We sell small kitchen appliances and have no electric meat grinder for households that mince their own meat.
We want one for the European market, for worktop use and cupboard storage.

1. Volume: 100,000 a year. Factory cost: at most 32 euros, packed.
2. Output: at least 800 g a minute of raw meat in 25 mm cubes. The cutting parts follow trade size 5, as our spares do: plate body 54 mm across, centre hole 8 mm.
3. Duty: five minutes at full load without a pause.
4. Supply: 230 V, 50 Hz, through the flat two-pin CEE 7/16 plug. It has no earth and carries at most 2.5 A.
5. Size ready for use: at most 370 mm long, 165 mm wide and 360 mm high. Mass: at most 3.8 kg.
6. A bowl 110 mm high must fit under the outlet.
7. Users press meat in with up to 50 N, and leave up to 1 kg waiting on top. The machine must not tip forward.
8. Finger safety, after the kitchen machine standard: feed opening at most 45 mm across, its mouth at least 100 mm above any moving part.
9. Everything that touches meat comes off without tools for washing by hand. Any catch needs at most 20 N. Materials must meet European food-contact rules and the EN standard for the metal used.
10. Meat juice must not reach live parts.
11. Bones and sinew will jam it. The user must be able to free it without opening the housing, and a jam must not damage the drive inside.

Our works and regular suppliers cover sheet metal, forging, casting, extrusion, machining, sintering, plastics, rubber, glass, wire goods, heat treatment, plating, painting, electronics, motors and standard hardware, with assembly lines of our own.

---

**What 800 grams a minute asks of the drive**

An auger pushes the meat through a knife and a plate. Its last full turn is 21 mm long, between a 19 mm core and a bore of about 43 mm. That leaves some 21 cm³ once the flight is taken off. If a third of it is filled, a turn moves 7 g, so 800 g needs 114 rpm. I aim at about 150 rpm. For tough meat I take 12 N m at the auger, an estimate to be tested. At 154 rpm that is 193 W.

The plug allows 2.5 A × 230 V = 575 W. An induction motor of this power weighs about 4 kg, more than the whole machine may. A 400 W universal motor weighs 0.82 kg and is cheap, but runs at about 15,000 rpm. With 60 % motor efficiency and 86 % in the gears it gives 206 W. That is only 7 % above the 193 W, and both are estimates, so the motor must be tested at 12 N m.

**Getting from 15,000 to 154 rpm inside 165 mm**

A worm drive of this ratio is only about 45 % efficient. At the plug's limit it would deliver 575 × 0.6 × 0.45 = 155 W. That is hardly more than the 143 W that 12 N m at 114 rpm needs, and it leaves 190 W of heat in the gears. Two spur stages need about 10:1 each; with a ten-tooth pinion of module 2, the last wheel would be 200 mm across. Three stages fit: 14/68, 12/56 and 10/43 teeth, 97.5:1 in all. The modules are 1, 1.25 and 2 and the wheel faces 8, 13.5 and 24 mm, because the tooth force rises from 18 to 80 to 279 N.

The train folds back, so the motor lies 49 mm below the auger's axis. Moulded gears serve the cost target. Acetal and glass-filled nylon alternate, so that acetal never runs on acetal; only the motor's pinion is steel. The double gears turn on 6 and 8 mm pins held at both ends. The output shaft has its own two sintered bushes, which take the last mesh's 297 N (12 N m / 43 mm / cos 20°).

**Bowl below, fingers above**

The auger's axis is 163 mm up. The ring nut reaches 36 mm below it, which leaves about 126 mm for the bowl. The feed tube rises 125 mm above the axis. Its throat is 41 mm across, and its mouth is 105 mm above the flight.

The tube stands 35 mm ahead of the front feet, which sit as far forward as the cowl covers them, so pressing tends to tip the machine. A tray centred on the tube would add to that and hang 50 mm over the bowl. I move it 56 mm back, which puts its middle behind the front feet. The PP pusher's shoulder stops its tip 4.6 mm above the flight.

**Keeping the thrust out of the housing**

The ring nut presses the plate on the knife, the knife on the auger, and the auger through a nylon washer on the barrel's rear wall. The pushing force thus closes within the head. The plate stands 1.4 mm off its seat's floor, so the nut can follow wear. Five ribs in the bore stop the meat from turning with the auger.

Barrel, nut, tray and auger are die cast in AlSi12(Fe), an aluminium alloy with at most 0.1 % copper. The usual A380 has 3 % or more, which is above the limit of EN 601. In steel with the same walls, barrel and tray alone would add over 0.6 kg and pass the mass limit. Knife, plate and spindle are hardened 420 stainless.

**A head that comes off, yet holds 12 N m both ways**

A clamp screw would depend on how hard the user tightens it. Instead, two lugs turn 40° behind a lip in a glass-filled nylon socket and meet solid stops. At 12 N m each stop takes about 293 N on 24 mm², or 12 MPa. In reverse a steel slide holds one lug, with about 57 MPa on 10 mm². Its spring has 1.5 N/mm, so the button needs 9 to 16.5 N over 5 mm, plus friction.

The socket's posts sit in the gear case. Grinding torque therefore returns to the case directly, and not through the outer housing.

**The part that gives way in a jam**

A slip clutch in the gearbox would cost more and be out of reach. I put an acetal coupling on the auger's tail, where it comes out with the head and is changed with one screw; if it breaks, its hexagon stays in the drive shaft and must be tipped out. Its neck is 16.9 mm outside and 9.6 mm inside. At 12 N m it carries 14 MPa of shear. It yields through at about 39 N m: 2π/3 × (8.45³ − 4.8³) × 37.5 MPa. In a slow overload a 2 A breaker should trip first, and the switch has a reverse position.

**Juice, air and mains**

The washer and the close rear bearing only hold juice back. What passes falls into a hollow neck, whose floor slopes 2.3° to a 7 mm hole in front of the housing. A drain in the chin lets out any overflow.

The plug has no earth, so plastic gears and a plastic case separate the motor from the metal head. The fan draws air in at the rear; a guide leads it over the motor to slots in the belly. A protector on the winding stays open until the mains is switched off.

**Making 100,000 a year**

- Housing, gears, socket and case are injection moulded, with draft, even walls and cored bosses. Housing parts are flame-retardant ABS.
- The castings need draft, plus stock where barrel and nut are turned and threaded.
- Both pin seats are reamed in one set-up, in case and cover alike, so that any cover fits any case.
- The plate and the stainless front trim are blanked, and the knife is metal injection moulded.
- Motor, switch, breaker, cord, bushes, pins and screws are bought.

**Order of assembly**

1. Fold the trim's tabs behind the cowl. Lay in socket, lock slide and spring, and close them with the gear case.
2. Insert output shaft and gears, and grease them. Close the case with the cover, which already carries the motor.
3. Add air guide and button, then slide on the shell. Wire and snap in switch and breaker.
4. Screw on the rear cover with board and cord, push in the feet, and fit the head.

**Check against the brief**

1. Cost: not costed. Parts, assembly and packing must be added up against the 32 euros before release. The universal motor, moulded gears and snap-in parts serve it.
2. Output: to be tested; about 1.1 kg a minute estimated. Cutting sizes: met. The plate is keyed by two tabs, so spares without them would turn. This is open: I must ask you how yours are keyed, and change the barrel's seat if they differ.
3. Five minutes at full load: to be tested.
4. Supply: met, 1.7 A of 2.5 A.
5. Size and mass: met, 335 × 148 × 322 mm within 370 × 165 × 360 mm, and 3.35 kg of 3.8 kg.
6. Bowl: met, about 126 mm for 110 mm.
7. Tipping: met by calculation. I estimate 33 N × 79 mm / 35 mm, or about 75 N, at the pusher with the tray empty. Meat in the tray's middle helps, but 1 kg heaped round the tube brings it down to about 65 N, against the 50 N of the brief. With the front feet 6 mm farther back, that would be 33 × 73 / 41 − 10 = 49 N, just too little.
8. Finger safety: met, 41 mm (at most 45) and 105 mm (at least 100).
9. Tool-free removal: met; the washer and coupling stay screwed to the auger and are washed with it. Catch: not shown yet. The spring takes 16.5 N of the 20 N; its scatter and the slide's friction must be measured, and a softer spring fitted if they exceed the rest. Food contact: the castings' copper is within the limit of EN 601, 0.1 % against 0.6 %. PP, PA6 and acetal are to be bought in food grades, but their migration isn't shown; it needs the suppliers' declarations and tests on finished parts.
10. Juice: to be tested. Nothing truly seals, and some will drip beside the bowl.
11. Freeing a jam: met, by reverse or by taking the head off. Damage to the drive: missed for a sudden blow, else to be tested. The neck may yield at 28 N m when hot and hold 55 N m in a sudden blow, so a hard jam may mark the output gear's teeth and the plate's notches. The neck must be thinner, so that it breaks before those teeth suffer; jam tests must set its size, and it may tire sooner.

Two more weak spots remain. The locked head has 1.4° of play, which the slide needs to drop in. Sideways, the machine tips at about 9 N on the switch (33 N × 50 / 178 mm), so the user must steady it with the other hand, and the instructions must say so. That is no cure: the switch must move lower or the feet farther apart before release.

I have yet to put the thinner neck and the lower switch or wider feet into the model that follows. Both changes hold up the release.

design.py (build123d, millimetres) builds the pieces and their assembly, and ends with product, the parts list, where each made piece names the folder of its shop programs. Its other words: bodies: what moves as one, the first standing still; joins: how the copies of a body hold; joints: a tree, each at 0 in the pose drawn; after: joints that move first; holds_by: the pair that keeps a setting, or hand, or load; loose: taken away before the rest moves; stops: copies that meet at the end of a range; couples: gears, screws, belts and cables; springs: their two ends; cables: drawn only; order: each copy with the way it comes from, and how far; show: about six seconds of the product at work; comes_out: pulls right out; carries: the load of its use; yearly: how many are made in a year; spec: the ratings, loads, sizes and flows of such a product; turn: leaves its place by turning; lead: screwed in along its way; aside: pushed off its place meanwhile; tolerances: datums, sizes and fits that matter, by piece. Part 1 of 2:

FILE: design.py
"""Household electric meat grinder. Housing pieces stand in the product's frame; head and drive pieces lie along their z, the auger's axis."""
from functools import cache
from math import acos, cos, degrees, log, pi, radians, sin, sqrt, tan

from build123d import *


# Housing
AXIS_Z = 163  # height of the auger
TOP, BELLY, CHIN = 222.5, 27.5, 3.5  # top, underside, and underside of the deep front part, at the seam
HALF_W, SIDE_LEAN, CORNER = 73, 1.7, 21
WALL, LAP, LEAF, LAP_PLAY = 2.5, 3, 1.1, 0.15  # a lap joint's length, and its outer leaf
COWL_DRAFT, CHIN_RISE, SHELL_DRAFT = 1.3, 10, 0.6
SEAM_X, SEAM_LEAN, CHIN_L = 25.5, 20, 18.5
FRONT_X, FRONT_LEAN, FRONT_EDGE = -12.5, 6.2, 4
BACK_X, BACK_LEAN, BACK_DEPTH, BACK_EDGE = 237.5, -5.3, 8.5, 4.5
FRONT_FEET, REAR_FEET = (-2, 50), (214, 51)
LEG_X, LEG_Y, LEG_Z, LEG_RAKE = (203.5, 222), (28, 58), 7.5, 24
FOOT_D, FOOT_H, FOOT_STEM, FOOT_GRIP = 13, 3.5, 6, 8
VENT_W, VENT_PITCH, DUCT_D, DUCT_X = 3, 7, 54, 216.5
DRAIN = (12, 24)  # in the chin
COVER_SCREWS = [(s * y, z) for y, z in ((56, 195), (60, 55)) for s in (-1, 1)]
BREAKER_AT, BREAKER_CUT, RESET_D, RESET_H = (176, -44.5), (22, 11.2), 6.5, 11.5
CLIP_X, CLIP_Y, WIRE_D = 223.5, 52, 2.2
CORD_Z, CORD_X, CORD_D = 62, 241.5, 6.2
SWITCH_X, SWITCH_Z, SWITCH_CUT, SWITCH_R, ROCK = 181.5, 178, (36, 19.5), 6, 10
BEZEL, BEZEL_H, BEZEL_FLOOR = (56, 34, 13), 3.5, 1.2
BUTTON, BUTTON_X, BUTTON_TOP, BUTTON_TRAVEL = (12, 22), 25.5, 234, 5

# Mirror plate, on the cowl's front, measured from the auger's axis
SHEET, MIRROR_H = 0.46, 2.3
MIRROR_TOP, MIRROR_BOTTOM, MIRROR_HALF, MIRROR_R = 53, -147, 62, 17
OVAL, OVAL_AT, OVAL_H, COLLAR_R = (39, 49.5), -13.5, 2.5, 30
ARCS, ARC_FIRST, ARC_PITCH, ARC_W = 8, -33.5, 3.8, 1.4
TABS, TAB_W, TAB_FOLD = (22, -50, -116), 8, 4

# Head: places along the axis, and diameters
NUT_FRONT, NUT_L, NUT_LIP, NUT_D, NUT_MOUTH = -91, 20, 3.5, 64.5, 50
LOBES, LOBE_R, LOBE_W, LOBE_AT = 6, 36, 8, 6
THREAD_D, THREAD_P, THREAD_H, THREAD_FLAT, THREAD_PLAY = 60, 4, 1.3, 1.3, 0.2  # a shallow trapezoid of 60 degrees
THREAD_START, THREAD_END, RELIEF_W = -82.5, -73.5, 6
PLATE_D, PLATE_T, PLATE_BORE, PLATE_TAB = 54, 3.2, 8, (57.2, 6)  # size 5 cutting set
HOLE_D, HOLE_RINGS = 4.2, ((19, 20), (13.2, 14))
KNIFE_D, KNIFE_T, KNIFE_HUB, SQUARE = 46, 6, 15, 8.2  # size 5 knife
PLATE_FRONT = NUT_FRONT + NUT_LIP
KNIFE_FRONT = PLATE_FRONT + PLATE_T
AUGER_NOSE = KNIFE_FRONT + KNIFE_T
TAKE_UP = 1.4  # how far the nut can follow scatter and wear
BARREL_FRONT, SEAT_FLOOR, SEAT_D = PLATE_FRONT + TAKE_UP, KNIFE_FRONT + TAKE_UP, PLATE_D + 0.2
BARREL_D, BARREL_STEP, NECK_D = (51.5, 48), -9, 45
BORE_FRONT, BORE_D, BORE_END = -75, (44, 40), -15
RIBS, RIB_H = 5, 1.3
JOURNAL_D, JOURNAL_END, HOLLOW_D, WEEP_X, WEEP_D = 19.5, -10, (29.8, 31), -7, 7
FALL_D, FALL_END, FALL_RAMP = (34, 31.5), WEEP_X + 2.5, 3  # the hollow as bored, at the weep hole and at the mouth
SHOULDER, SPIGOT_END, SPIGOT_D, LEAD_IN = 11, 26.5, 37, 1
LUG_FRONT, LUG_R, LUG_W, BAYONET = 14.9, 22.2, 8, 40
TUBE_X, TUBE_SHOULDER, TUBE_TOP, TUBE_D, THROAT_D = -37, 111, 125, (38.5, 48), (32.5, 41)
TUBE_END_D, TRAY_PLAY, KEY_H, KEY_TIP, KEY_FLARE = (45.6, 44.8), 0.16, 4.5, 2, 35
TRAY, TRAY_AT, TRAY_R, TRAY_RIM, TRAY_WALL = (208, 130), 56, 26, 48, 1.8  # heights from the tube's shoulder
TRAY_FLARE = ((0, 0, 0), (8, 0.6, 8), (14.5, 2.2, 25), (19.5, 6, 50), (22.5, 12, 68))  # depth under the rim, how far the wall has drawn in, its angle
COLLAR_H, COLLAR_D = 14, (49.8, 51.4)
PUSHER_TIP, PUSHER_D, PUSHER_GRIP, PUSHER_WALL = 24, (32, 38.5), (47, 29), 2.2  # its tip from the auger's axis
CORE_D, FLIGHT_PLAY, FLIGHT_LAND, FLIGHT_START = 19, 0.6, 2, -23.5
HALF_PITCHES = (15.5, 13.5, 11.5, 9.5)
WASHER_T, WASHER_D = 2.5, 30
AUGER_BACK = BORE_END - WASHER_T
SPINDLE_D, PIN_D, PIN_TIP, PIN_END, SQUARE_END = 12, 7.9, -89.5, KNIFE_FRONT + 2, -62
SQUARE_CORNERS, TAIL, TAIL_CORNERS, SPINDLE_END = 11, 8.5, 11.7, 20.5
COUPLING_AT, COUPLING_END, COUPLING_D, HEX = -7.5, 43.5, 18.5, 17
HEX_R, HEX_PLAY = 1.2, 0.1  # the hexagon's corners, and its play a side in the output shaft
FLINGER_D, FLINGER_T, DRIP_D, DRIP_W = JOURNAL_D - 0.4, 1.2, 15, 2.5  # a ring that passes the bearing, and the groove behind it
SHEAR_AT, SHEAR_R, SHEAR_D, SHEAR_BORE = SPINDLE_END + 2.5, 10, 16.9, 9.6  # the neck that shears

# Socket, lock and gear case
SOCKET_FRONT, SOCKET_D, SOCKET_BACK, FLANGE_T = 2.5, 52.6, 22, 3
POSTS, POST_D, STOP_W = (60, 44), 9, 4.5
SLIDE_T, SLIDE_AT, SLIDE_FOOT, PAWL_TOP, STEM_W, STEM_TOP, BARB = 3.04, 22.25, -31.5, -18.4, 10, 69, 0.3
SPRING_D, SPRING_WIRE, SPRING_L, SPRING_FREE, SPRING_TOP = 7, 0.8, 20, 26, SLIDE_FOOT - BUTTON_TRAVEL - 1
CASE_FRONT, CASE_BACK, CASE_WALL, CASE_DRAFT = 27.5, 105, 3, 0.6
CASE, CASE_R, CASE_AT = (93, 172), 36, -40.5
CASE_SCREWS = [(u, v) for u in (-41.5, 41.5) for v in (40, -121)]
MOUNTS = [(-28, -108), (28, -108)]
TUNNELS, TUNNEL_AT = [(-18, 39), (18, 39), (-28, -104), (28, -104)], 145
PILOT, CLEAR = 3.3, 4.5  # for tapping screws 4.2
FRONT_BUSH, REAR_BUSH = (25, 32, 20, 39, 3.5), (12, 18, 12, 24, 3)  # bore, outside, length, flange and its thickness
FRONT_SEAT, REAR_SEAT = 44, 96
SHAFT_FRONT, SHAFT_HEAD, SHAFT_HEX, SHAFT_HEX_END, SHAFT_NECK, SHAFT_END, SOCKET_FLOOR = 25, 49, 21, 64, 16, 106, 45
JOURNALS, SHAFT_SHOULDER = (FRONT_BUSH[0] - 0.08, REAR_BUSH[0] - 0.1), REAR_SEAT - REAR_BUSH[4] - 0.3
GEAR_PINS, PIN_PLAY, GEAR_PIN_L, GEAR_PIN_AT, HUB_WALL, HUB_ENDS = (6, 8), 0.1, 70, 30, 2.5, (39.2, 90)  # for the first and the second gear
HUB_PLAY, CRUSH = 0.35, 0.25  # at each end of a hub; how tight a seat's ribs are
PIN_GRIP, PIN_FLOORS = 0.07, (GEAR_PIN_AT - 0.2, GEAR_PIN_AT + GEAR_PIN_L + 0.7)  # how tight a pin is in the case; its seats' floors in case and cover
CORE_STOCK, REAM_STOCK, REAM_SHORT = 1.2, 0.2, 0.5  # how far under size those seats are cored, and milled; how far off the floor the reamer stops
MOTOR_FACE = CASE_BACK + CASE_WALL

# Gears: module, pinion's teeth, wheel's teeth, pinion's shift, the wheel's two faces; 97.5 to 1 in all
STAGES = ((1, 14, 68, 0.3, 80.5, 88.5), (1.25, 12, 56, 0.4, 65.5, 79), (2, 10, 43, 0.4, 40, 64))
BACKLASH, TOOTH_DRAFT, WEB, OUTPUT_HUB = 0.16, 0.55, 3, 31
LINES = (87, -63.5, -99.5)  # the way from each wheel to its pinion

# Series motor 7025
MOTOR_D, MOTOR_F, MOTOR_STACK, MOTOR_BORE, MOTOR_NOSE, MOTOR_L, MOTOR_ARM = 70, 60, 25, 38, 23, 86, 21
MOTOR_SHAFT, MOTOR_E, MOTOR_FLAT, FLAT_L, MOTOR_HOLES = 8, 28, 7, 14, (51, 12)

# Air guide round the motor
GUIDE_X, GUIDE_D, GUIDE_WALL, GUIDE_EYE = (122, 215.5), (90, 76), 2, 42
EAR_R, EAR_TURN, EAR_T, LEAD_SLOT, LEAD_TURN = 53, 65, 2.5, 178, 125

# Suppression board
BOARD, BOARD_R, BOARD_T, BOARD_X, BOARD_AT, BOARD_SCREWS = (76, 36), 2, 1.6, 214.5, (10, 174), 67
PADS = {"live in": (-25, -12), "neutral in": (-25, 12), "live out": (24, -3.96), "neutral out": (24, 3.96)}

ADD, CUT = Mode.ADD, Mode.SUBTRACT
ON_BASE = (Align.CENTER, Align.CENTER, Align.MIN)


def slope(angle):
    return tan(radians(angle))


def polar(r, angle, centre=(0, 0)):
    return centre[0] + r * cos(radians(angle)), centre[1] + r * sin(radians(angle))


def leaning(x, angle):
    """A plane across the housing that meets the floor at x and leans back."""
    return Plane((x, 0, 0), (0, 1, 0), (1, 0, -slope(angle)))


def side_plane(inset, draft):
    """The side that carries the switch."""
    return Plane((SEAM_X, inset - HALF_W, 0), (1, slope(draft), 0), (slope(draft), -1, slope(SIDE_LEAN) - slope(draft) * slope(SEAM_LEAN)))


def centres(stage):
    return stage[0] * (stage[1] + stage[2]) / 2


AXIS = Plane((0, 0, AXIS_Z), (0, 1, 0), (1, 0, 0))
SEAM, FRONT, BACK = leaning(SEAM_X, SEAM_LEAN), leaning(FRONT_X, FRONT_LEAN), leaning(BACK_X, BACK_LEAN)
FACE = Plane((FRONT_X + AXIS_Z * slope(FRONT_LEAN), 0, AXIS_Z), (0, -1, 0), -FRONT.z_dir)
SIDE = side_plane(0, SHELL_DRAFT)
PANEL = SIDE.shift_origin(Axis((SWITCH_X, 0, SWITCH_Z), (0, 1, 0)))
UNDERSIDE = Plane((SEAM_X + BELLY * slope(SEAM_LEAN), 0, BELLY), z_dir=(-slope(SHELL_DRAFT), 0, 1 + slope(SHELL_DRAFT) * slope(SEAM_LEAN)))
BREAKER = Plane(UNDERSIDE.intersect(Axis((*BREAKER_AT, 0), (0, 0, 1))), (1, 0, slope(SHELL_DRAFT)), UNDERSIDE.z_dir)
COVER_SEATS = [(y, z - AXIS_Z, BACK_X + z * slope(BACK_LEAN) + LAP + 0.6) for y, z in COVER_SCREWS]
SECOND_AT = polar(centres(STAGES[2]), LINES[2])
FIRST_AT = polar(centres(STAGES[1]), LINES[1], SECOND_AT)
MOTOR_AT = polar(centres(STAGES[0]) + 0.12, LINES[0], FIRST_AT)  # room for the mouldings' scatter
GUIDE_SCREWS = [polar(EAR_R, EAR_TURN + turn, MOTOR_AT) for turn in (0, 180)]
SLIDE_MID = SLIDE_AT + SLIDE_T / 2
OUTPUT_AT = (SHAFT_HEAD + SHAFT_HEX_END) / 2
HEX_SWING = round(30 - degrees(acos(cos(pi / 6) * (1 + HEX_PLAY / (HEX / 2 - HEX_R)))), 1)  # each way, until the flats meet
TRAY_FLOOR = COLLAR_H + TRAY_WALL
NUT_THREAD = THREAD_START - THREAD_P - NUT_FRONT - 0.15  # drawn tight, on the flanks that carry


def peg(d0, d1, z0, z1, mode=ADD):
    """A round boss or hole from z0 to z1, at the places in force."""
    with Locations((0, 0, z0)):
        if d0 == d1:
            Cylinder(d0 / 2, z1 - z0, align=ON_BASE, mode=mode)
        else:
            Cone(d0 / 2, d1 / 2, z1 - z0, align=ON_BASE, mode=mode)


def pilot_hole(mouth, end):
    """A cored hole for a tapping screw."""
    sizes = sorted([(mouth, PILOT + 0.12), (end, PILOT + 0.12 - 2 * abs(end - mouth) * slope(0.55))])
    peg(sizes[0][1], sizes[1][1], sizes[0][0], sizes[1][0], CUT)


def turned(*points):
    """The solid that (radius, z) points sweep about z."""
    with BuildPart() as part:
        with BuildSketch(Plane.XZ):
            Polygon(*points, align=None)
        revolve(axis=Axis.Z)
    return part.part


# ---- Housing

@cache
def skin(inset, bottom, draft, start, end, edge=0):
    """The housing's form between two planes, inset from its outside. It narrows away from the seam; edge rounds the closed end."""
    runs, rise = ((-150, 20), -CHIN_RISE) if draft < 0 else ((-20, 280), draft)
    corners = [(run, bottom + inset + run * slope(rise)) for run in runs] + [(run, TOP - inset - run * slope(draft)) for run in runs[::-1]]
    with BuildPart() as form:
        with BuildSketch(Plane.XZ):
            Polygon(*[(SEAM_X + run + z * slope(SEAM_LEAN), z) for run, z in corners], align=None)
        extrude(amount=2 * HALF_W, both=True)
        side = side_plane(inset, draft)
        split(bisect_by=side, keep=Keep.BOTTOM)
        split(bisect_by=Plane((SEAM_X, HALF_W - inset, 0), z_dir=(side.z_dir.X, -side.z_dir.Y, side.z_dir.Z)), keep=Keep.BOTTOM)
        fillet([edge for edge in form.edges() if abs((edge % 0).X) > 0.9], CORNER - inset)
        split(bisect_by=start, keep=Keep.TOP)
        split(bisect_by=end, keep=Keep.BOTTOM)
        if edge:
            fillet(form.faces().sort_by(Axis((0, 0, 0), -start.z_dir if draft < 0 else end.z_dir))[-1].edges(), edge)
    return form.part


def mirror_outline(inset):
    with BuildSketch() as outline:
        ends = [(MIRROR_HALF - v * slope(SIDE_LEAN) - inset, v) for v in (MIRROR_BOTTOM + inset, MIRROR_TOP - inset)]
        Polygon(*ends, *[(-u, v) for u, v in ends[::-1]], align=None)
        fillet(outline.vertices(), MIRROR_R - inset)
    return outline.sketch


def tab_strips(outer, inner, width):
    """What lies between two insets of the mirror plate's outline, at its tabs."""
    with BuildSketch() as strips:
        with Locations(*[(0, v) for v in TABS]):
            Rectangle(4 * HALF_W, width)
        add(mirror_outline(outer), mode=Mode.INTERSECT)
        add(mirror_outline(inner), mode=CUT)
    return strips.sketch


def mirror_form(inset, depth):
    """The mirror plate's outside, or its inside, carried on down to depth."""
    with BuildPart() as form:
        extrude(Pos(Z=-depth) * mirror_outline(inset), depth + MIRROR_H - inset)
        fillet(form.edges().group_by(Axis.Z)[-1], 2 - inset)
        with BuildSketch(Plane.XY.offset(MIRROR_H - inset)):
            with Locations((0, OVAL_AT)):
                Ellipse(*OVAL)
        with BuildSketch(Plane.XY.offset(MIRROR_H + OVAL_H - inset)):
            Circle(COLLAR_R)
        loft(ruled=True)
    return form.part


def mirror_openings():
    """The hole round the socket, and the arcs under it, which grow from the collar's circle to the oval."""
    with BuildSketch() as openings:
        for i in range(ARCS):
            for v, mode in ((ARC_FIRST - i * ARC_PITCH - ARC_W / 2, ADD), (ARC_FIRST - i * ARC_PITCH + ARC_W / 2, CUT)):
                share = (v + COLLAR_R) / (OVAL_AT - OVAL[1] + COLLAR_R)
                with BuildSketch(mode=Mode.PRIVATE) as oval:
                    with Locations((0, share * OVAL_AT)):
                        Ellipse(*[COLLAR_R + share * (r - COLLAR_R) for r in OVAL])
                arc = oval.sketch if mode == ADD else arc - oval.sketch
            add(arc & Pos(0, -24) * Rectangle(100, 60, align=(Align.CENTER, Align.MAX), mode=Mode.PRIVATE))
        Circle(SOCKET_D / 2 + 1.5)
    return openings.sketch


def make_mirror_plate(folded=True):
    reach = WALL + 0.05 + (SHEET if folded else TAB_FOLD)
    with BuildPart() as plate:
        add(mirror_form(0, 0))
        add(mirror_form(SHEET, 1), mode=CUT)
        extrude(mirror_openings(), 10, dir=(0, 0, 1), mode=CUT)
        extrude(tab_strips(0, SHEET, TAB_W), reach, dir=(0, 0, -1))
        if folded:
            extrude(Pos(Z=-reach) * tab_strips(0, TAB_FOLD, TAB_W), SHEET, dir=(0, 0, 1))
    return plate.part


def button_hole():
    with BuildPart() as hole:
        with BuildSketch(Plane.XY.offset(TOP - 7)):
            with Locations((BUTTON_X, 0)):
                RectangleRounded(BUTTON[0] + 0.6, BUTTON[1] + 0.6, 1.8)
        extrude(amount=60)
    return hole.part


def cowl_bosses():
    with BuildPart(AXIS) as bosses:
        with GridLocations(*POSTS, 2, 2):
            peg(POST_D + 1.2, POST_D, -15, SOCKET_BACK - FLANGE_T)
        with Locations(*MOUNTS):
            peg(POST_D + 1.2, POST_D, -15, CASE_FRONT)
        split(bisect_by=FRONT.offset(1), keep=Keep.TOP)
    return bosses.part


def make_cowl():
    with BuildPart() as cowl:
        add(skin(0, CHIN, -COWL_DRAFT, FRONT, SEAM, FRONT_EDGE))
        add(skin(LEAF + LAP_PLAY, CHIN, SHELL_DRAFT, SEAM, SEAM.offset(LAP)))  # the lip that enters the shell
        add(skin(WALL - 0.3, CHIN, SHELL_DRAFT, SEAM, SEAM.offset(10)), mode=CUT)
        with Locations(*[(FRONT_FEET[0], s * FRONT_FEET[1]) for s in (-1, 1)]):
            peg(FOOT_D - 1.5, FOOT_D - 1, FOOT_H, FOOT_H + FOOT_GRIP + 1)
        add(skin(WALL, CHIN, -COWL_DRAFT, FRONT.offset(WALL), SEAM, FRONT_EDGE - WALL), mode=CUT)
        add(cowl_bosses())
        with BuildSketch(FACE):  # ribs that back the mirror plate
            with Locations((0, 43), (0, -85), (0, -128)):
                Rectangle(80, 1.6)
        extrude(amount=MIRROR_H - SHEET)
        with BuildSketch(FACE):  # slots for its tabs; the wall behind its arcs stays shut against drips
            add(tab_strips(-0.3, SHEET + 0.5, TAB_W + 1))
        extrude(amount=WALL + 1, dir=(1, 0, 0), both=True, mode=CUT)
        with Locations(AXIS):
            peg(SOCKET_D + 1.2, SOCKET_D + 1.2, -10, 15, CUT)
            with GridLocations(*POSTS, 2, 2):
                pilot_hole(SOCKET_BACK - FLANGE_T, 0)
            with Locations(*MOUNTS):
                peg(6, 5.3, -20, CASE_FRONT - 15, CUT)
                pilot_hole(CASE_FRONT, CASE_FRONT - 15)
        with Locations(*[(FRONT_FEET[0], s * FRONT_FEET[1]) for s in (-1, 1)]):
            peg(FOOT_STEM, FOOT_STEM, 0, FOOT_H + FOOT_GRIP + 2, CUT)
        add(button_hole(), mode=CUT)
    return cowl.part


def rear_leg():
    """A channel, open behind and below, with the foot's boss in it."""
    y, width, high = sum(LEG_Y) / 2, LEG_Y[1] - LEG_Y[0], BELLY + 10 - LEG_Z
    with BuildPart() as leg:
        with BuildSketch(Plane.XY.offset(LEG_Z)):
            with Locations((LEG_X[0], y)):
                RectangleRounded(60, width, 4, align=(Align.MIN, Align.CENTER))
        extrude(amount=high, taper=-1)
        with BuildSketch(Plane.XY.offset(LEG_Z)):
            with Locations((LEG_X[0] + 1.8, y)):
                RectangleRounded(70, width - 3.6, 2.2, align=(Align.MIN, Align.CENTER))
        extrude(amount=high, taper=0.6, mode=CUT)
        split(bisect_by=leaning(LEG_X[1] - LEG_Z * slope(LEG_RAKE), LEG_RAKE), keep=Keep.BOTTOM)
        with Locations(REAR_FEET):
            peg(FOOT_D - 1.5, FOOT_D - 0.5, FOOT_H, LEG_Z + high)
            peg(FOOT_STEM, FOOT_STEM, FOOT_H, FOOT_H + FOOT_GRIP + 1, CUT)
            peg(FOOT_STEM, FOOT_STEM - 0.6, FOOT_H + FOOT_GRIP + 1, LEG_Z + high, CUT)
    return leg.part


def switch_hole():
    with BuildPart() as hole:
        with BuildSketch(PANEL.offset(-WALL - 1)):
            RectangleRounded(*SWITCH_CUT, SWITCH_R)
        extrude(amount=60, dir=(0, -1, 0))
    return hole.part


def belly_openings():
    with BuildPart() as vents:
        with BuildSketch():
            with Locations((135, 0)), GridLocations(VENT_PITCH, 36, 10, 2):
                SlotOverall(30, VENT_W, rotation=90)
            with Locations(BREAKER_AT):
                Rectangle(*BREAKER_CUT)
        extrude(amount=BELLY + 6)
    return vents.part


def chin_drain():
    """A notch from the seam on past the cowl's lip: the housing's lowest point, straight under the socket."""
    with BuildPart() as drain:
        with BuildSketch(), Locations((SEAM_X, 0)):
            RectangleRounded(*DRAIN, 1, align=(Align.MIN, Align.CENTER))
        extrude(amount=CHIN + 2 * WALL)
    return drain.part


def cover_bosses():
    with BuildPart() as bosses:
        for u, v, seat in COVER_SEATS:
            with BuildSketch(AXIS.offset(seat)), Locations((u, v)):
                Circle(3.2)
            extrude(amount=-14, taper=0.6)
            with BuildSketch(AXIS.offset(seat - 2)), Locations((u * 1.1, v)):  # a rib to the side wall
                Rectangle(12, 1.7)
            extrude(amount=-12, taper=0.6)
        add(skin(WALL - 0.5, BELLY, SHELL_DRAFT, SEAM, BACK.offset(BACK_DEPTH)), mode=Mode.INTERSECT)
    return bosses.part


def cover_pilots():
    with BuildPart(AXIS) as pilots, Locations(*COVER_SEATS):
        peg(2.2, 2.4, -10, 0, ADD)
    return pilots.part

def make_shell():
    with BuildPart() as shell:
        add(skin(0, BELLY, SHELL_DRAFT, SEAM, BACK))
        add(skin(0, CHIN, SHELL_DRAFT, SEAM, SEAM.offset(CHIN_L)))
        add(skin(LEAF + LAP_PLAY, BELLY, SHELL_DRAFT, BACK, BACK.offset(LAP)))
        add([rear_leg(), rear_leg().mirror(Plane.XZ)])
        add(skin(WALL, BELLY, SHELL_DRAFT, SEAM.offset(-1), BACK.offset(10)), mode=CUT)
        add(skin(WALL, CHIN, SHELL_DRAFT, SEAM.offset(-1), SEAM.offset(CHIN_L - WALL)), mode=CUT)
        add(skin(LEAF, CHIN, SHELL_DRAFT, SEAM.offset(-1), SEAM.offset(LAP + 0.3)), mode=CUT)
        add(cover_bosses())
        add([switch_hole(), belly_openings(), chin_drain(), cover_pilots()], mode=CUT)
    return shell.part

def tunnel_bores():
    with BuildPart(AXIS) as bores:
        with Locations(*TUNNELS):
            peg(10, 14.8, TUNNEL_AT + 3, TUNNEL_AT + 133)
        with Locations((0, CORD_Z - AXIS_Z)):
            peg(18, 19, CORD_X - 4, CORD_X + 20)
        with Locations(*COVER_SEATS):
            peg(6.4, 6.8, 2.3, 10)
    return bores.part


def make_rear_cover():
    with BuildPart(AXIS) as posts:  # screw tunnels, the cord's pad and the board's bosses
        with Locations(*TUNNELS):
            peg(14, 18.7, TUNNEL_AT - 3, TUNNEL_AT + 130)
            peg(11.6, 10.2, TUNNEL_AT - 3, TUNNEL_AT, CUT)  # a funnel finds the gear cover's post
        with Locations(*COVER_SEATS):
            peg(9.5, 10, 0, 6)
        with Locations((0, CORD_Z - AXIS_Z)):
            peg(22.5, 23.5, CORD_X - 6.3, CORD_X + 20)
        with Locations((BOARD_AT[0], BOARD_AT[1] - AXIS_Z)), GridLocations(BOARD_SCREWS, 1, 2, 1):
            peg(6, 7, BOARD_X + BOARD_T, BOARD_X + 30)
            peg(2.4, 2.15, BOARD_X, BOARD_X + 12, CUT)
        with Locations(MOTOR_AT):  # leads fresh air to the eye of the air guide
            peg(DUCT_D + 2.6, DUCT_D + 3.5, DUCT_X, DUCT_X + 36)
            peg(DUCT_D, DUCT_D - 0.9, DUCT_X, DUCT_X + 36, CUT)
        with BuildSketch(AXIS.offset(CLIP_X)):  # two ribs pinch the cord's cores, clear of the fan
            with Locations((CLIP_Y, MOTOR_AT[1])), GridLocations(WIRE_D + 1.3, 1, 2, 1):
                Rectangle(1.4, 8)
        extrude(amount=20, taper=-0.6)
        split(bisect_by=BACK.offset(BACK_DEPTH - 1), keep=Keep.BOTTOM)
    with BuildPart() as cover:
        add(skin(0, BELLY, SHELL_DRAFT, BACK, BACK.offset(BACK_DEPTH), BACK_EDGE))
        add(skin(WALL, BELLY, SHELL_DRAFT, BACK.offset(-1), BACK.offset(BACK_DEPTH - WALL), BACK_EDGE - WALL), mode=CUT)
        add(skin(LEAF, BELLY, SHELL_DRAFT, BACK.offset(-1), BACK.offset(LAP + 0.3)), mode=CUT)
        add(posts.part)
        add(tunnel_bores(), mode=CUT)
        with BuildSketch(AXIS.offset(TUNNEL_AT)):
            with Locations((0, CORD_Z - AXIS_Z)):  # the strain relief bushing's hole, 11.1 x 10
                Circle(11.1 / 2)
                Rectangle(12, 10, mode=Mode.INTERSECT)
            with Locations(*TUNNELS):
                Circle(CLEAR / 2)
            with Locations(*[seat[:2] for seat in COVER_SEATS]):
                Circle(1.8)
            for v in range(-3 * VENT_PITCH, 4 * VENT_PITCH, VENT_PITCH):
                length = sqrt((DUCT_D / 2 - 2) ** 2 - v ** 2) - 1.5
                with Locations((MOTOR_AT[0], MOTOR_AT[1] + v)), GridLocations(length + 3, 1, 2, 1):
                    SlotOverall(length, VENT_W)
        extrude(amount=130, mode=CUT)
    return cover.part


def make_bezel():
    length, width, r = BEZEL
    with BuildPart() as bezel:
        with BuildSketch():
            RectangleRounded(length, width, r)
        extrude(amount=BEZEL_H, taper=20)
        fillet(bezel.edges().group_by(Axis.Z)[-1], 2.5)
        with BuildSketch(Plane.XY.offset(BEZEL_FLOOR)):
            RectangleRounded(SWITCH_CUT[0] + 3.4, SWITCH_CUT[1] + 3.4, SWITCH_R + 1.7)
        extrude(amount=BEZEL_H, taper=-25, mode=CUT)
        with BuildSketch():
            RectangleRounded(*SWITCH_CUT, SWITCH_R)
            Rectangle(SWITCH_CUT[0] + 1.6, 6.6)  # passes the switch's wedges
        extrude(amount=BEZEL_H, mode=CUT)
    return bezel.part


def make_button():
    """Its origin is the tip of the lock slide's stem."""
    top, skirt = BUTTON_TOP - AXIS_Z - STEM_TOP, TOP - 5 - AXIS_Z - STEM_TOP
    forms = []
    for inset in (0, 1.6):
        with BuildPart() as form:
            with BuildSketch(Location((BUTTON_X - SLIDE_MID, 0, skirt))):
                RectangleRounded(BUTTON[0] - 2 * inset, BUTTON[1] - 2 * inset, 2.2 - inset)
            extrude(amount=top - skirt + 1, taper=0.8)
            with BuildSketch(Plane.YZ):  # the arched top
                with Locations((0, top - 14)):
                    Circle(14 - inset)
                    Rectangle(28, 40, align=(Align.CENTER, Align.MAX))
            extrude(amount=10, both=True, mode=Mode.INTERSECT)
        forms.append(form.part)
    with BuildPart() as socket:  # grips the stem
        with BuildSketch(Plane.XY.offset(-9)):
            RectangleRounded(SLIDE_T + 2.6, STEM_W + 2.6, 1)
        extrude(amount=9 + top, taper=-0.6)
        add(forms[0], mode=Mode.INTERSECT)
    with BuildPart() as button:
        add(forms[0])
        add(forms[1], mode=CUT)
        add(socket.part)
        Box(SLIDE_T - 0.06, STEM_W - 0.06, 4, align=(Align.CENTER, Align.CENTER, Align.MAX), mode=CUT)
        with BuildSketch(Plane.XY.offset(-4)):
            Rectangle(SLIDE_T - 0.06, STEM_W - 0.06)
        extrude(amount=-6, taper=-0.8, mode=CUT)
    return button.part


def make_foot():
    with BuildPart() as foot:
        peg(FOOT_D - 0.6, FOOT_D, 0, FOOT_H)
        fillet(foot.edges().sort_by(Axis.Z)[0], 1)
        peg(FOOT_STEM + 0.3, FOOT_STEM + 0.3, FOOT_H, FOOT_H + FOOT_GRIP - 1.5)
        peg(FOOT_STEM + 0.3, FOOT_STEM - 1, FOOT_H + FOOT_GRIP - 1.5, FOOT_H + FOOT_GRIP)
        with Locations((0, 0, FOOT_H + 1.5), (0, 0, FOOT_H + 4)):  # barbed rings
            peg(FOOT_STEM + 0.8, FOOT_STEM + 0.2, 0, 1.5)
    return foot.part


# ---- Head

TUBE = Plane((0, 0, TUBE_X), (0, 0, 1), (0, 1, 0))  # the feed tube's axis, in the barrel


def bore_r(z):
    return (BORE_D[0] + (BORE_D[1] - BORE_D[0]) * (z - BORE_FRONT) / (BORE_END - BORE_FRONT)) / 2


def barrel_bore(stock=0):
    """The room that the long core leaves: plate seat, knife room, and the ribbed bore."""
    seat, floor = SEAT_D / 2 - stock, SEAT_FLOOR - stock
    with BuildPart() as bore:
        add(turned((0, BARREL_FRONT - 1), (seat, BARREL_FRONT - 1), (seat - stock / 2, floor), (KNIFE_D / 2 + 1.2, floor), (KNIFE_D / 2 + 0.9, AUGER_NOSE),
                   (bore_r(BORE_FRONT), BORE_FRONT), (bore_r(BORE_END), BORE_END), (0, BORE_END)))
        fillet(bore.edges().group_by(Axis.Z)[-1], 1.5)
        with BuildPart(mode=Mode.PRIVATE) as rib:  # stops the meat from turning with the auger
            for z, r in ((AUGER_NOSE, 1.8), (BORE_END + 1, 3.4)):
                with BuildSketch(Plane.XY.offset(z)):
                    with Locations((bore_r(z) - RIB_H + r, 0)):
                        Circle(r)
            loft()
        with PolarLocations(0, RIBS, 165, 262.5):
            add(rib.part, mode=CUT)
        with BuildSketch(Plane.XY.offset(SEAT_FLOOR)):  # notches for the plate's tabs
            Rectangle(PLATE_TAB[1] + 0.3, THREAD_D + 4)
        extrude(amount=BARREL_FRONT - 1 - SEAT_FLOOR, taper=-3)
    return bore.part


def throat():
    with BuildPart(TUBE) as room:
        peg(*THROAT_D, 0, TUBE_TOP)
        with BuildSketch(TUBE.offset(TUBE_TOP - KEY_H)):  # a V notch for the tray's key
            with Locations((THROAT_D[1] / 2, 0)):
                Rectangle(6, KEY_TIP)
        extrude(amount=KEY_H, taper=-KEY_FLARE)
    return room.part


def neck_hollow(stock=0):
    """The room behind the rear bearing; it is washed with the head. It is bored wider toward the front, so that its floor falls to the weep hole."""
    with BuildPart() as room:
        peg(*HOLLOW_D, JOURNAL_END, SPIGOT_END)
        fillet(room.edges().group_by(Axis.Z)[0], 1)
        if not stock:
            peg(FALL_D[0] - 2 * FALL_RAMP, FALL_D[0], FALL_END - FALL_RAMP, FALL_END)
            peg(*FALL_D, FALL_END, SPIGOT_END)
    return room.part


def weep_hole():
    """Juice that passes the bearing drips out here, in front of the housing."""
    with BuildPart(Plane((0, 0, WEEP_X), z_dir=(0, -1, 0))) as hole:
        peg(WEEP_D, WEEP_D + 1.5, HOLLOW_D[0] / 2 - 2, BARREL_D[0] / 2)
    return hole.part


def thread_groove(root, way, start, turns):
    """A right-hand groove whose root has this radius; way is 1 if it opens outward."""
    mouth, half = root + way * (THREAD_H + 0.3), THREAD_FLAT / 2 + (THREAD_H + 0.3) * slope(30)
    with BuildPart() as turn:
        with BuildSketch(Plane.XZ):
            Polygon((root, -THREAD_FLAT / 2), (mouth, -half), (mouth, half), (root, THREAD_FLAT / 2), align=None)
        with BuildLine():
            Helix(THREAD_P, THREAD_P, root)
        sweep(is_frenet=True)
    return [Pos(Z=start + i * THREAD_P) * turn.part for i in range(turns)]


def make_barrel(stock=0):
    """With stock: the casting, before its seats and thread are cut."""
    front, pilot, thread, spigot = BARREL_FRONT - stock, PLATE_TAB[0] / 2 + stock, THREAD_D / 2 + stock, SPIGOT_D / 2
    nose = [(pilot, front), (pilot, THREAD_START - stock), (thread, THREAD_START + 1 - stock), (thread, THREAD_END - stock / 2)]  # a plain pilot starts the nut square
    with BuildPart() as barrel:
        add(turned((0, front), *nose, (BARREL_D[0] / 2, THREAD_END + 2.125), (BARREL_D[1] / 2, BARREL_STEP), (NECK_D / 2, BARREL_STEP + 1), (NECK_D / 2, SHOULDER - 1),
                   (NECK_D / 2 - 0.8, SHOULDER - 0.15), (spigot, SHOULDER), (spigot, SPIGOT_END - LEAD_IN), (spigot - LEAD_IN, SPIGOT_END), (0, SPIGOT_END)))
        with Locations(TUBE):
            peg(*TUBE_D, 0, TUBE_SHOULDER)
        fillet(barrel.edges().filter_by(GeomType.BSPLINE), 2.5)
        with Locations(TUBE):
            peg(*TUBE_END_D, TUBE_SHOULDER, TUBE_TOP)
        with BuildPart():  # bayonet lugs, with a lead-in at each end
            with BuildSketch(Plane.XZ):
                Polygon((0, LUG_FRONT), (LUG_W / 2, LUG_FRONT + 0.3), (LUG_W / 2, SPIGOT_END - LEAD_IN), (LUG_W / 2 - LEAD_IN, SPIGOT_END), (0, SPIGOT_END), align=None)
                mirror(about=Plane.YZ)
            extrude(amount=LUG_R + 1, both=True)
            add(turned((0, 0), (LUG_R, 0), (LUG_R, SPIGOT_END - LEAD_IN), (LUG_R - 2 * LEAD_IN, SPIGOT_END + LEAD_IN), (0, SPIGOT_END + LEAD_IN)), mode=Mode.INTERSECT)
        for room in (barrel_bore(stock), throat(), neck_hollow(stock), weep_hole()):
            add(room, mode=CUT)
        peg(JOURNAL_D - 2 * stock, JOURNAL_D - 3 * stock, BORE_END, JOURNAL_END, CUT)
        for turn in [] if stock else thread_groove(THREAD_D / 2 - THREAD_H, 1, THREAD_START - THREAD_P / 2, 4):
            add(turn, mode=CUT)
    return barrel.part


def make_ring_nut(stock=0):
    """With stock: the casting, before it is bored and threaded."""
    lip, back, root = NUT_LIP + stock, NUT_L + stock, THREAD_D / 2 + THREAD_PLAY
    bore, relief = root - THREAD_H, root + 0.2
    with BuildPart() as nut:
        with BuildSketch() as outline:
            Circle(NUT_D / 2)
            with PolarLocations(LOBE_R - 4, LOBES, LOBE_AT):
                Trapezoid(LOBE_W + 6, 8, 68, rotation=-90)
            fillet(outline.vertices().group_by(SortBy.DISTANCE)[0], 4)
            fillet(outline.vertices().group_by(SortBy.DISTANCE)[-1], 1.4)
        extrude(amount=back, taper=-1.2)
        fillet(nut.edges().group_by(Axis.Z)[0], 1.2)
        inside = [(bore - 0.9, lip), (bore - 0.4, back)] if stock else [(relief, lip), (relief, lip + RELIEF_W), (bore, lip + RELIEF_W), (bore, back - 1), (relief, back)]
        add(turned((0, 0), (NUT_MOUTH / 2 + 0.5, 0), (NUT_MOUTH / 2 + 0.5 - lip / 3, lip), *inside, (0, back)), mode=CUT)
        for turn in [] if stock else thread_groove(root, -1, NUT_THREAD, 5):
            add(turn, mode=CUT)
    return nut.part


def plate_holes():
    return [polar(r, 90 + 360 * i / count) for r, count in HOLE_RINGS for i in range(count)]


def plate_outline():
    with BuildSketch() as outline:
        Rectangle(PLATE_TAB[1], PLATE_TAB[0] + 1)  # tabs
        Circle(PLATE_TAB[0] / 2, mode=Mode.INTERSECT)
        Circle(PLATE_D / 2)
        fillet(outline.vertices(), 0.6)
    return outline.sketch


def make_hole_plate():
    with BuildPart() as plate:
        with BuildSketch():
            add(plate_outline())
            Circle(PLATE_BORE / 2, mode=CUT)
            with Locations(*plate_holes()):
                Circle(HOLE_D / 2, mode=CUT)
        extrude(amount=PLATE_T)
    return plate.part


def make_knife(stock=0):
    """Its ground face lies on z = 0; each arm is a wedge whose edge leads."""
    with BuildPart() as arm:
        for x, lead, heel, high in ((5, -3.6, 3, 5), (KNIFE_D / 2, -1.4, 3.6, 3)):
            with BuildSketch(Plane.YZ.offset(x)):
                Polygon((lead, -stock), (heel, -stock), (heel - 0.3, high), (heel - 1.8, high), (lead, 0.1), align=None)
        loft()
    with BuildPart() as knife:
        with PolarLocations(0, 4):
            add(arm.part)
        peg(KNIFE_D, KNIFE_D - 0.4, -stock, KNIFE_T, Mode.INTERSECT)
        peg(KNIFE_HUB, KNIFE_HUB - 0.3, -stock, KNIFE_T)
        with BuildSketch():
            RectangleRounded(SQUARE + 0.15, SQUARE + 0.15, 0.3)
        extrude(amount=KNIFE_T, both=True, mode=CUT)
    return knife.part


def make_spindle():
    with BuildPart() as spindle:
        peg(SPINDLE_D, SPINDLE_D, SQUARE_END, COUPLING_AT)
        peg(PIN_D, PIN_D, PIN_TIP, PIN_END)
        chamfer(spindle.edges().sort_by(Axis.Z)[0], 1)
        for start, end, flats, corners in ((PIN_END, SQUARE_END, SQUARE, SQUARE_CORNERS), (COUPLING_AT, SPINDLE_END, TAIL, TAIL_CORNERS)):
            with BuildSketch(Plane.XY.offset(start)):
                Rectangle(flats, flats)
                Circle(corners / 2, mode=Mode.INTERSECT)
            extrude(amount=end - start)
        peg(4, 4, SPINDLE_END - 8, SPINDLE_END, CUT)  # M4
        peg(3.3, 3.3, SPINDLE_END - 11, SPINDLE_END, CUT)
    return spindle.part


def flight_sections():
    """A left-hand flight whose pitch narrows. It runs level where it crosses the die's parting, so that both halves draw."""
    sections, steps, root = [], 12, CORE_D / 2 - 1
    for i in range(steps * len(HALF_PITCHES) + 1):
        k = min(i // steps, len(HALF_PITCHES) - 1)
        turn = (i - k * steps) * pi / steps
        z = FLIGHT_START - sum(HALF_PITCHES[:k]) - HALF_PITCHES[k] * (turn - sin(2 * turn) / 2) / pi
        tip, half_pitch = bore_r(z) - RIB_H - FLIGHT_PLAY, HALF_PITCHES[0] + (HALF_PITCHES[1] - HALF_PITCHES[0]) * (i / steps - 0.5)
        flank = [(r, FLIGHT_LAND / 2 + 1.25 * half_pitch / pi * log(tip / r)) for r in (root, (root + tip) / 2, tip)]
        with BuildSketch(Plane.XZ.rotated((0, 0, i * 180 / steps))) as section:
            with BuildLine():
                back = ThreePointArc(*[(r, z + h) for r, h in flank])
                front = ThreePointArc(*[(r, z - h) for r, h in flank[::-1]])
                Line(back @ 1, front @ 0)
                Line(front @ 1, back @ 0)
            make_face()
        sections.append(section.sketch)
    return sections


def make_auger():
    core, flange = CORE_D / 2, WASHER_D / 2 + 1
    with BuildPart() as auger:
        add(turned((0, AUGER_NOSE), (KNIFE_HUB / 2 + 0.5, AUGER_NOSE), (core, AUGER_NOSE + 1), (core, AUGER_BACK - 4.5), (flange, AUGER_BACK - 2.5), (flange, AUGER_BACK), (0, AUGER_BACK)))
        loft(flight_sections())
        add(make_spindle(), mode=CUT)
    return auger.part


def make_thrust_washer():
    """Its sleeve has room to swell, and ends over the weep hole."""
    bore, sleeve, end = SPINDLE_D / 2 + 0.1, JOURNAL_D / 2 - 0.2, COUPLING_AT - 0.5
    return turned((bore, AUGER_BACK), (WASHER_D / 2, AUGER_BACK), (WASHER_D / 2, BORE_END), (sleeve, BORE_END), (sleeve - 0.06, end - 0.6), (sleeve - 0.6, end), (bore + 0.09, end))


def drive_hexagon(play):
    with BuildSketch() as section:
        RegularPolygon(HEX / 2 + play, 6, major_radius=False)
        fillet(section.vertices(), HEX_R)
    return section.sketch


def make_coupling():
    """A long hub on the spindle's square, a hexagon for the output shaft, and between them a neck that gives way at about 39 N m."""
    hub, ring = COUPLING_D / 2, COUPLING_AT + FLINGER_T
    with BuildPart() as coupling:
        extrude(Pos(Z=SHAFT_FRONT) * drive_hexagon(0), COUPLING_END - SHAFT_FRONT)
        chamfer(coupling.edges().group_by(Axis.Z)[-1], 0.8)
        add(turned((0, COUPLING_AT), (FLINGER_D / 2, COUPLING_AT), (FLINGER_D / 2, ring - 0.5), (hub - 0.1, ring),  # a flinger sheds juice over the weep hole
                   (DRIP_D / 2, ring + 0.4), (DRIP_D / 2, ring + DRIP_W - 0.4), (hub, ring + DRIP_W), (hub, SHAFT_FRONT), (0, SHAFT_FRONT)))
        with Locations((0, 0, SHAFT_FRONT)):  # a wide, shallow groove, so that the neck doesn't tire
            Torus(SHEAR_D / 2 + SHEAR_R, SHEAR_R, mode=CUT)
        with BuildSketch(Plane.XY.offset(COUPLING_AT)):
            RectangleRounded(TAIL + 0.1, TAIL + 0.1, 0.5)
        extrude(amount=SPINDLE_END - COUPLING_AT, mode=CUT)
        peg(CLEAR, CLEAR, SPINDLE_END, SHEAR_AT, CUT)
        with BuildPart(mode=CUT) as bore:
            peg(SHEAR_BORE, SHEAR_BORE + 0.4, SHEAR_AT, COUPLING_END)
            fillet(bore.edges().group_by(Axis.Z)[0], 0.3)
    return coupling.part


def tray_form(wall):
    """The tray's outside, or its inside: a pan whose floor falls to the collar from all sides."""
    with BuildPart() as form:
        for depth, inset, bend in TRAY_FLARE:
            inset += wall * cos(radians(bend))
            with BuildSketch(Location((TRAY_AT, 0, TRAY_RIM - depth + wall * sin(radians(bend))))) as ring:
                RectangleRounded(TRAY[0] - 2 * inset, TRAY[1] - 2 * inset, TRAY_R - inset)
        loft()
        with BuildSketch(Plane.XY.offset(COLLAR_H + wall), mode=Mode.PRIVATE) as mouth:
            d = COLLAR_D[1] - 1.5 * wall
            RectangleRounded(d, d, d / 2 - 0.25)
        loft([ring.sketch, mouth.sketch], ruled=True)
    return form.part


def make_tray():
    """Its origin is the feed tube's shoulder."""
    seat = TUBE_TOP - TUBE_SHOULDER + 0.3
    with BuildPart() as tray:
        add(tray_form(0))
        peg(COLLAR_D[0], COLLAR_D[1] - 0.3, 0, COLLAR_H)
        add(tray_form(TRAY_WALL), mode=CUT)
        peg(TUBE_END_D[0] + TRAY_PLAY, TUBE_END_D[1] + TRAY_PLAY, 0, seat, CUT)
        peg(THROAT_D[1], THROAT_D[1], seat, TRAY_FLOOR, CUT)
        peg(THROAT_D[1], THROAT_D[1] + 1.2, TRAY_FLOOR - 0.6, TRAY_FLOOR, CUT)
        for z, size in ((seat - KEY_H, (3.2, KEY_TIP)), (seat, (3.8, KEY_TIP + 2 * KEY_H * slope(KEY_FLARE)))):  # a pointed key
            with BuildSketch(Plane.XY.offset(z)), Locations((TUBE_END_D[1] / 2 + 0.2, 0)):
                Rectangle(*size)
        loft()
    return tray.part

def make_pusher():
    """A cup whose origin is its tip. Its shoulder meets the tray, or else the feed tube, before the tip reaches the auger."""
    tip, stem, grip, wall = PUSHER_D[0] / 2, PUSHER_D[1] / 2, PUSHER_GRIP[0] / 2, PUSHER_WALL
    shoulder = TUBE_SHOULDER + TRAY_FLOOR - PUSHER_TIP
    top = shoulder + PUSHER_GRIP[1]
    with BuildPart() as pusher:
        with BuildSketch(Plane.XZ) as section:
            Polygon((0, 0), (tip, 0), (stem, shoulder), (grip, shoulder), (grip + 0.5, top - 2.5), (grip + 2.6, top - 2.5), (grip + 2.8, top), (grip + 0.5 - wall, top),
                    (grip - wall, shoulder + wall), (stem - wall, shoulder + wall), (tip - wall, wall), (0, wall), align=None)
            fillet([v for v in section.vertices() if v.X > 1 and v.Y < top - 0.1], 0.8)
        revolve(axis=Axis.Z)
    return pusher.part

# ---- Socket, lock and gears

def make_socket():
    lip_front, lip_back, room, flange = SHOULDER + 0.1, LUG_FRONT - 0.2, NECK_D / 2 + 0.5, SOCKET_BACK - FLANGE_T
    neck, spigot, pocket, floor = NECK_D / 2 + 0.2, SPIGOT_D / 2 + 0.2, SPRING_D + 0.5, SLIDE_MID - SPRING_D / 2 - 0.2
    with BuildPart() as socket:
        peg(SOCKET_D, SOCKET_D + 0.6, SOCKET_FRONT, flange)
        fillet(socket.edges().sort_by(Axis.Z)[0], 1)
        with BuildSketch(Plane.XY.offset(flange)):
            RectangleRounded(POSTS[0] + 13, POSTS[1] + 13, 6.5)
            Rectangle(pocket + 4, -SPRING_TOP + 2, align=(Align.CENTER, Align.MAX))
        extrude(amount=FLANGE_T)
        with BuildSketch(Plane.XY.offset(flange)) as pad, Locations((0, SPRING_TOP - SPRING_L / 2 - 1.2)):  # the lock spring's pocket, which the gear case closes
            RectangleRounded(pocket + 5, SPRING_L + 2.4, 1)
        extrude(amount=CASE_FRONT - 0.4 - flange, taper=0.6)
        extrude(pad.sketch, -1.5)
        with BuildSketch(Plane.XY.offset(floor)), Locations((0, SPRING_TOP - SPRING_L)):
            Rectangle(pocket, SPRING_L + 0.5, align=(Align.CENTER, Align.MIN))
            Rectangle(3, 6)  # a slot drains it
        extrude(amount=CASE_FRONT - floor, taper=-0.55, mode=CUT)
        with GridLocations(*POSTS, 2, 2):
            peg(POST_D, POST_D - 0.12, SOCKET_BACK, CASE_FRONT)
            peg(CLEAR, CLEAR + 0.2, flange, CASE_FRONT, CUT)
        add(turned((0, SOCKET_FRONT), (neck + 0.8, SOCKET_FRONT), (neck + 0.15, SOCKET_FRONT + 0.8), (neck, lip_front), (spigot + 0.7, lip_front), (spigot + 0.05, lip_front + 0.7),
                   (spigot, lip_back), (spigot + 0.1, SOCKET_BACK), (0, SOCKET_BACK)), mode=CUT)
        with BuildSketch(Plane.XY.offset(lip_back)):  # the lugs swing between solid stops
            Circle(room)
            for turn, side in ((0, 1), (BAYONET, -1)):
                with PolarLocations(0, 2, turn), Locations((side * (LUG_W + STOP_W) / 2, room)):
                    Rectangle(STOP_W, room, mode=CUT)
        extrude(amount=SOCKET_BACK - lip_back, mode=CUT)
        with BuildSketch(Plane.XY.offset(lip_front)):  # gaps in the lip, flush with the far stops
            with PolarLocations(0, 2, BAYONET), Locations((0.5, room)):
                Rectangle(LUG_W + 1, room)
            Circle(neck, mode=Mode.INTERSECT)
        extrude(amount=lip_back - lip_front, mode=CUT)
    return socket.part


def slide_outline():
    """A frame round the barrel's spigot: the button's stem above, the pawl and the spring's tongue below."""
    window, slot = LUG_R + 1, POST_D + 0.4
    with BuildSketch() as outline:
        with Locations((0, SLIDE_FOOT)):
            RectangleRounded(POSTS[0] + 19, BUTTON_TRAVEL - 2 * SLIDE_FOOT, 9.5, align=(Align.CENTER, Align.MIN))
            Rectangle(SPRING_D - 0.2, SLIDE_FOOT - SPRING_TOP, align=(Align.CENTER, Align.MAX))
        Rectangle(STEM_W, STEM_TOP, align=(Align.CENTER, Align.MIN))
        with Locations((0, BUTTON_TRAVEL / 2)):
            SlotCenterToCenter(BUTTON_TRAVEL, 2 * window, rotation=90, mode=CUT)
            with GridLocations(*POSTS, 2, 2):
                SlotOverall(POST_D + BUTTON_TRAVEL - 0.05, slot, rotation=90, mode=CUT)
        pawl = LUG_W / 2 + 0.5  # its square side catches the lower lug; its ramp lets the lug in
        Polygon((pawl, -25), (pawl + 9, -25), (pawl + 9, PAWL_TOP - 4), (pawl + 1.8, PAWL_TOP), (pawl, PAWL_TOP), align=None)
        fillet([v for v in outline.vertices() if abs(v.X) <= STEM_W / 2 and abs(v.Y) > window + BUTTON_TRAVEL + 1 and v.Y > SPRING_TOP + 1], 1)
        with Locations((0, STEM_TOP - 2.5)):  # barbs bite into the button
            Trapezoid(STEM_W + 2 * BARB, 2.4, 90 - degrees(BARB / 2))
    return outline.sketch


def make_lock_slide():
    with BuildPart() as slide:
        extrude(slide_outline(), SLIDE_T, dir=(0, 0, 1))
    return slide.part


def make_spring():
    return turned((SPRING_D / 2 - SPRING_WIRE, 0), (SPRING_D / 2, 0), (SPRING_D / 2, SPRING_L), (SPRING_D / 2 - SPRING_WIRE, SPRING_L))


def case_outline(z, grow):
    """The gear room's outline at z, grown by so much."""
    grow += (z - CASE_FRONT) * slope(CASE_DRAFT)
    with BuildSketch(Plane.XY.offset(z)) as outline:
        with Locations((0, CASE_AT)):
            RectangleRounded(CASE[0] + 2 * grow, CASE[1] + 2 * grow, CASE_R + grow)
    return outline.sketch


def ribbed_seat(d, z0, z1, ribs):
    """The room for a bush that is pressed in: a close bore with ribs that crush."""
    with BuildPart() as seat:
        with BuildSketch(Plane.XY.offset(z0)):
            Circle(d / 2 - 0.03)
            with PolarLocations((d - CRUSH) / 2 + 0.8, ribs, 30):
                Circle(0.8, mode=CUT)
        extrude(amount=z1 - z0)
    return seat.part


def pin_seat(d, mouth, floor, cored):
    """The room for a gear pin's end: reamed to a step near its floor, or only cored."""
    with BuildPart(Plane((0, 0, mouth), z_dir=(0, 0, floor - mouth))) as seat:
        depth = abs(floor - mouth)
        if cored:
            peg(d - CORE_STOCK, d - CORE_STOCK - 0.2, 0, depth - REAM_SHORT)
        else:
            peg(d, d, 0, depth - REAM_SHORT)
            peg(d - REAM_STOCK, d - REAM_STOCK, 0, depth)
    return seat.part


def make_gear_case(cored=False):
    """Cored: as moulded, before both pins' seats are reamed in one set-up."""
    floor = CASE_FRONT + CASE_WALL
    with BuildPart() as case:
        extrude(case_outline(CASE_FRONT, CASE_WALL), CASE_BACK - CASE_FRONT, taper=-CASE_DRAFT)
        fillet(case.edges().group_by(Axis.Z)[0], 4)
        with Locations(*CASE_SCREWS):
            peg(POST_D, POST_D + 0.5, CASE_BACK - 17, CASE_BACK)
        with BuildPart(mode=Mode.PRIVATE) as room:
            extrude(case_outline(floor, 0), CASE_BACK - floor, taper=-CASE_DRAFT)
            fillet(room.edges().group_by(Axis.Z)[0], 1)
        add(room.part, mode=CUT)
        peg(FRONT_BUSH[3] + 0.4, FRONT_BUSH[3], floor, FRONT_SEAT)
        add(ribbed_seat(FRONT_BUSH[1], CASE_FRONT, FRONT_SEAT, 9), mode=CUT)
        for place, pin in zip((FIRST_AT, SECOND_AT), GEAR_PINS):
            with Locations(place):
                peg(pin + 2 * HUB_WALL + 1.3, pin + 2 * HUB_WALL + 1, floor, HUB_ENDS[0] - HUB_PLAY)
                add(pin_seat(pin - PIN_GRIP, HUB_ENDS[0], PIN_FLOORS[0], cored), mode=CUT)
        with GridLocations(*POSTS, 2, 2):  # rings centre the socket's posts and keep the lock slide on them
            peg(POST_D + 4, POST_D + 4.2, SLIDE_AT + SLIDE_T + 0.35, CASE_FRONT)
            peg(POST_D + 0.2, POST_D + 0.1, SLIDE_AT, CASE_FRONT, CUT)
            peg(CLEAR, CLEAR, CASE_FRONT, floor, CUT)
        with Locations(*MOUNTS):
            peg(CLEAR, CLEAR, CASE_FRONT, floor, CUT)
        with Locations(*CASE_SCREWS):
            pilot_hole(CASE_BACK, CASE_BACK - 14.5)
    return case.part


def make_gear_cover(cored=False):
    """Cored: as moulded, before both pins' seats are reamed in one set-up."""
    with BuildPart() as cover:
        with BuildSketch(Plane.XY.offset(CASE_BACK)):
            add(Pos(Z=-CASE_BACK) * case_outline(CASE_BACK, CASE_WALL))
            with Locations(*CASE_SCREWS):
                Circle(POST_D / 2 + 1)
        extrude(amount=CASE_WALL)
        extrude(case_outline(CASE_BACK, -0.15) - case_outline(CASE_BACK, -2.2), -3)  # register
        peg(REAR_BUSH[3], REAR_BUSH[3] + 0.3, REAR_SEAT, CASE_BACK)
        add(ribbed_seat(REAR_BUSH[1], REAR_SEAT, MOTOR_FACE, 6), mode=CUT)
        for place, pin in zip((FIRST_AT, SECOND_AT), GEAR_PINS):
            with Locations(place):
                peg(pin + 2 * HUB_WALL + 0.5, pin + 2 * HUB_WALL + 1, HUB_ENDS[1] + HUB_PLAY, CASE_BACK)
                peg(pin + 1.4, pin - 0.2, HUB_ENDS[1], HUB_ENDS[1] + 1.5, CUT)  # a funnel finds the pin
                peg(pin - 2.5, pin - 2.7, GEAR_PIN_AT + GEAR_PIN_L, CASE_BACK + 0.5, CUT)
                add(pin_seat(pin + PIN_PLAY, HUB_ENDS[1], PIN_FLOORS[1], cored), mode=CUT)
        with BuildSketch(Plane.XY.offset(MOTOR_FACE)):  # a frame locates the motor's bridge
            with Locations(MOTOR_AT):
                RectangleRounded(MOTOR_ARM + 4.2, MOTOR_F + 4.2, 2)
                Rectangle(MOTOR_ARM + 0.2, MOTOR_F + 0.2, mode=CUT)
        extrude(amount=2.5)
        with Locations(MOTOR_AT):
            peg(18, 18, CASE_BACK, MOTOR_FACE, CUT)
            with GridLocations(*MOTOR_HOLES[::-1], 2, 2):
                peg(4.3, 4.3, CASE_BACK, MOTOR_FACE, CUT)
        with Locations(*TUNNELS):
            peg(10.6, 9.6, MOTOR_FACE, TUNNEL_AT)
            peg(5.8, 5.2, CASE_BACK, TUNNEL_AT - 15, CUT)
            pilot_hole(TUNNEL_AT, TUNNEL_AT - 15)
        with Locations(*GUIDE_SCREWS):
            peg(POST_D + 0.4, POST_D, MOTOR_FACE, GUIDE_X[0])
            pilot_hole(GUIDE_X[0], MOTOR_FACE)
        with Locations(*CASE_SCREWS):
            peg(CLEAR, CLEAR, CASE_BACK, MOTOR_FACE, CUT)
    return cover.part
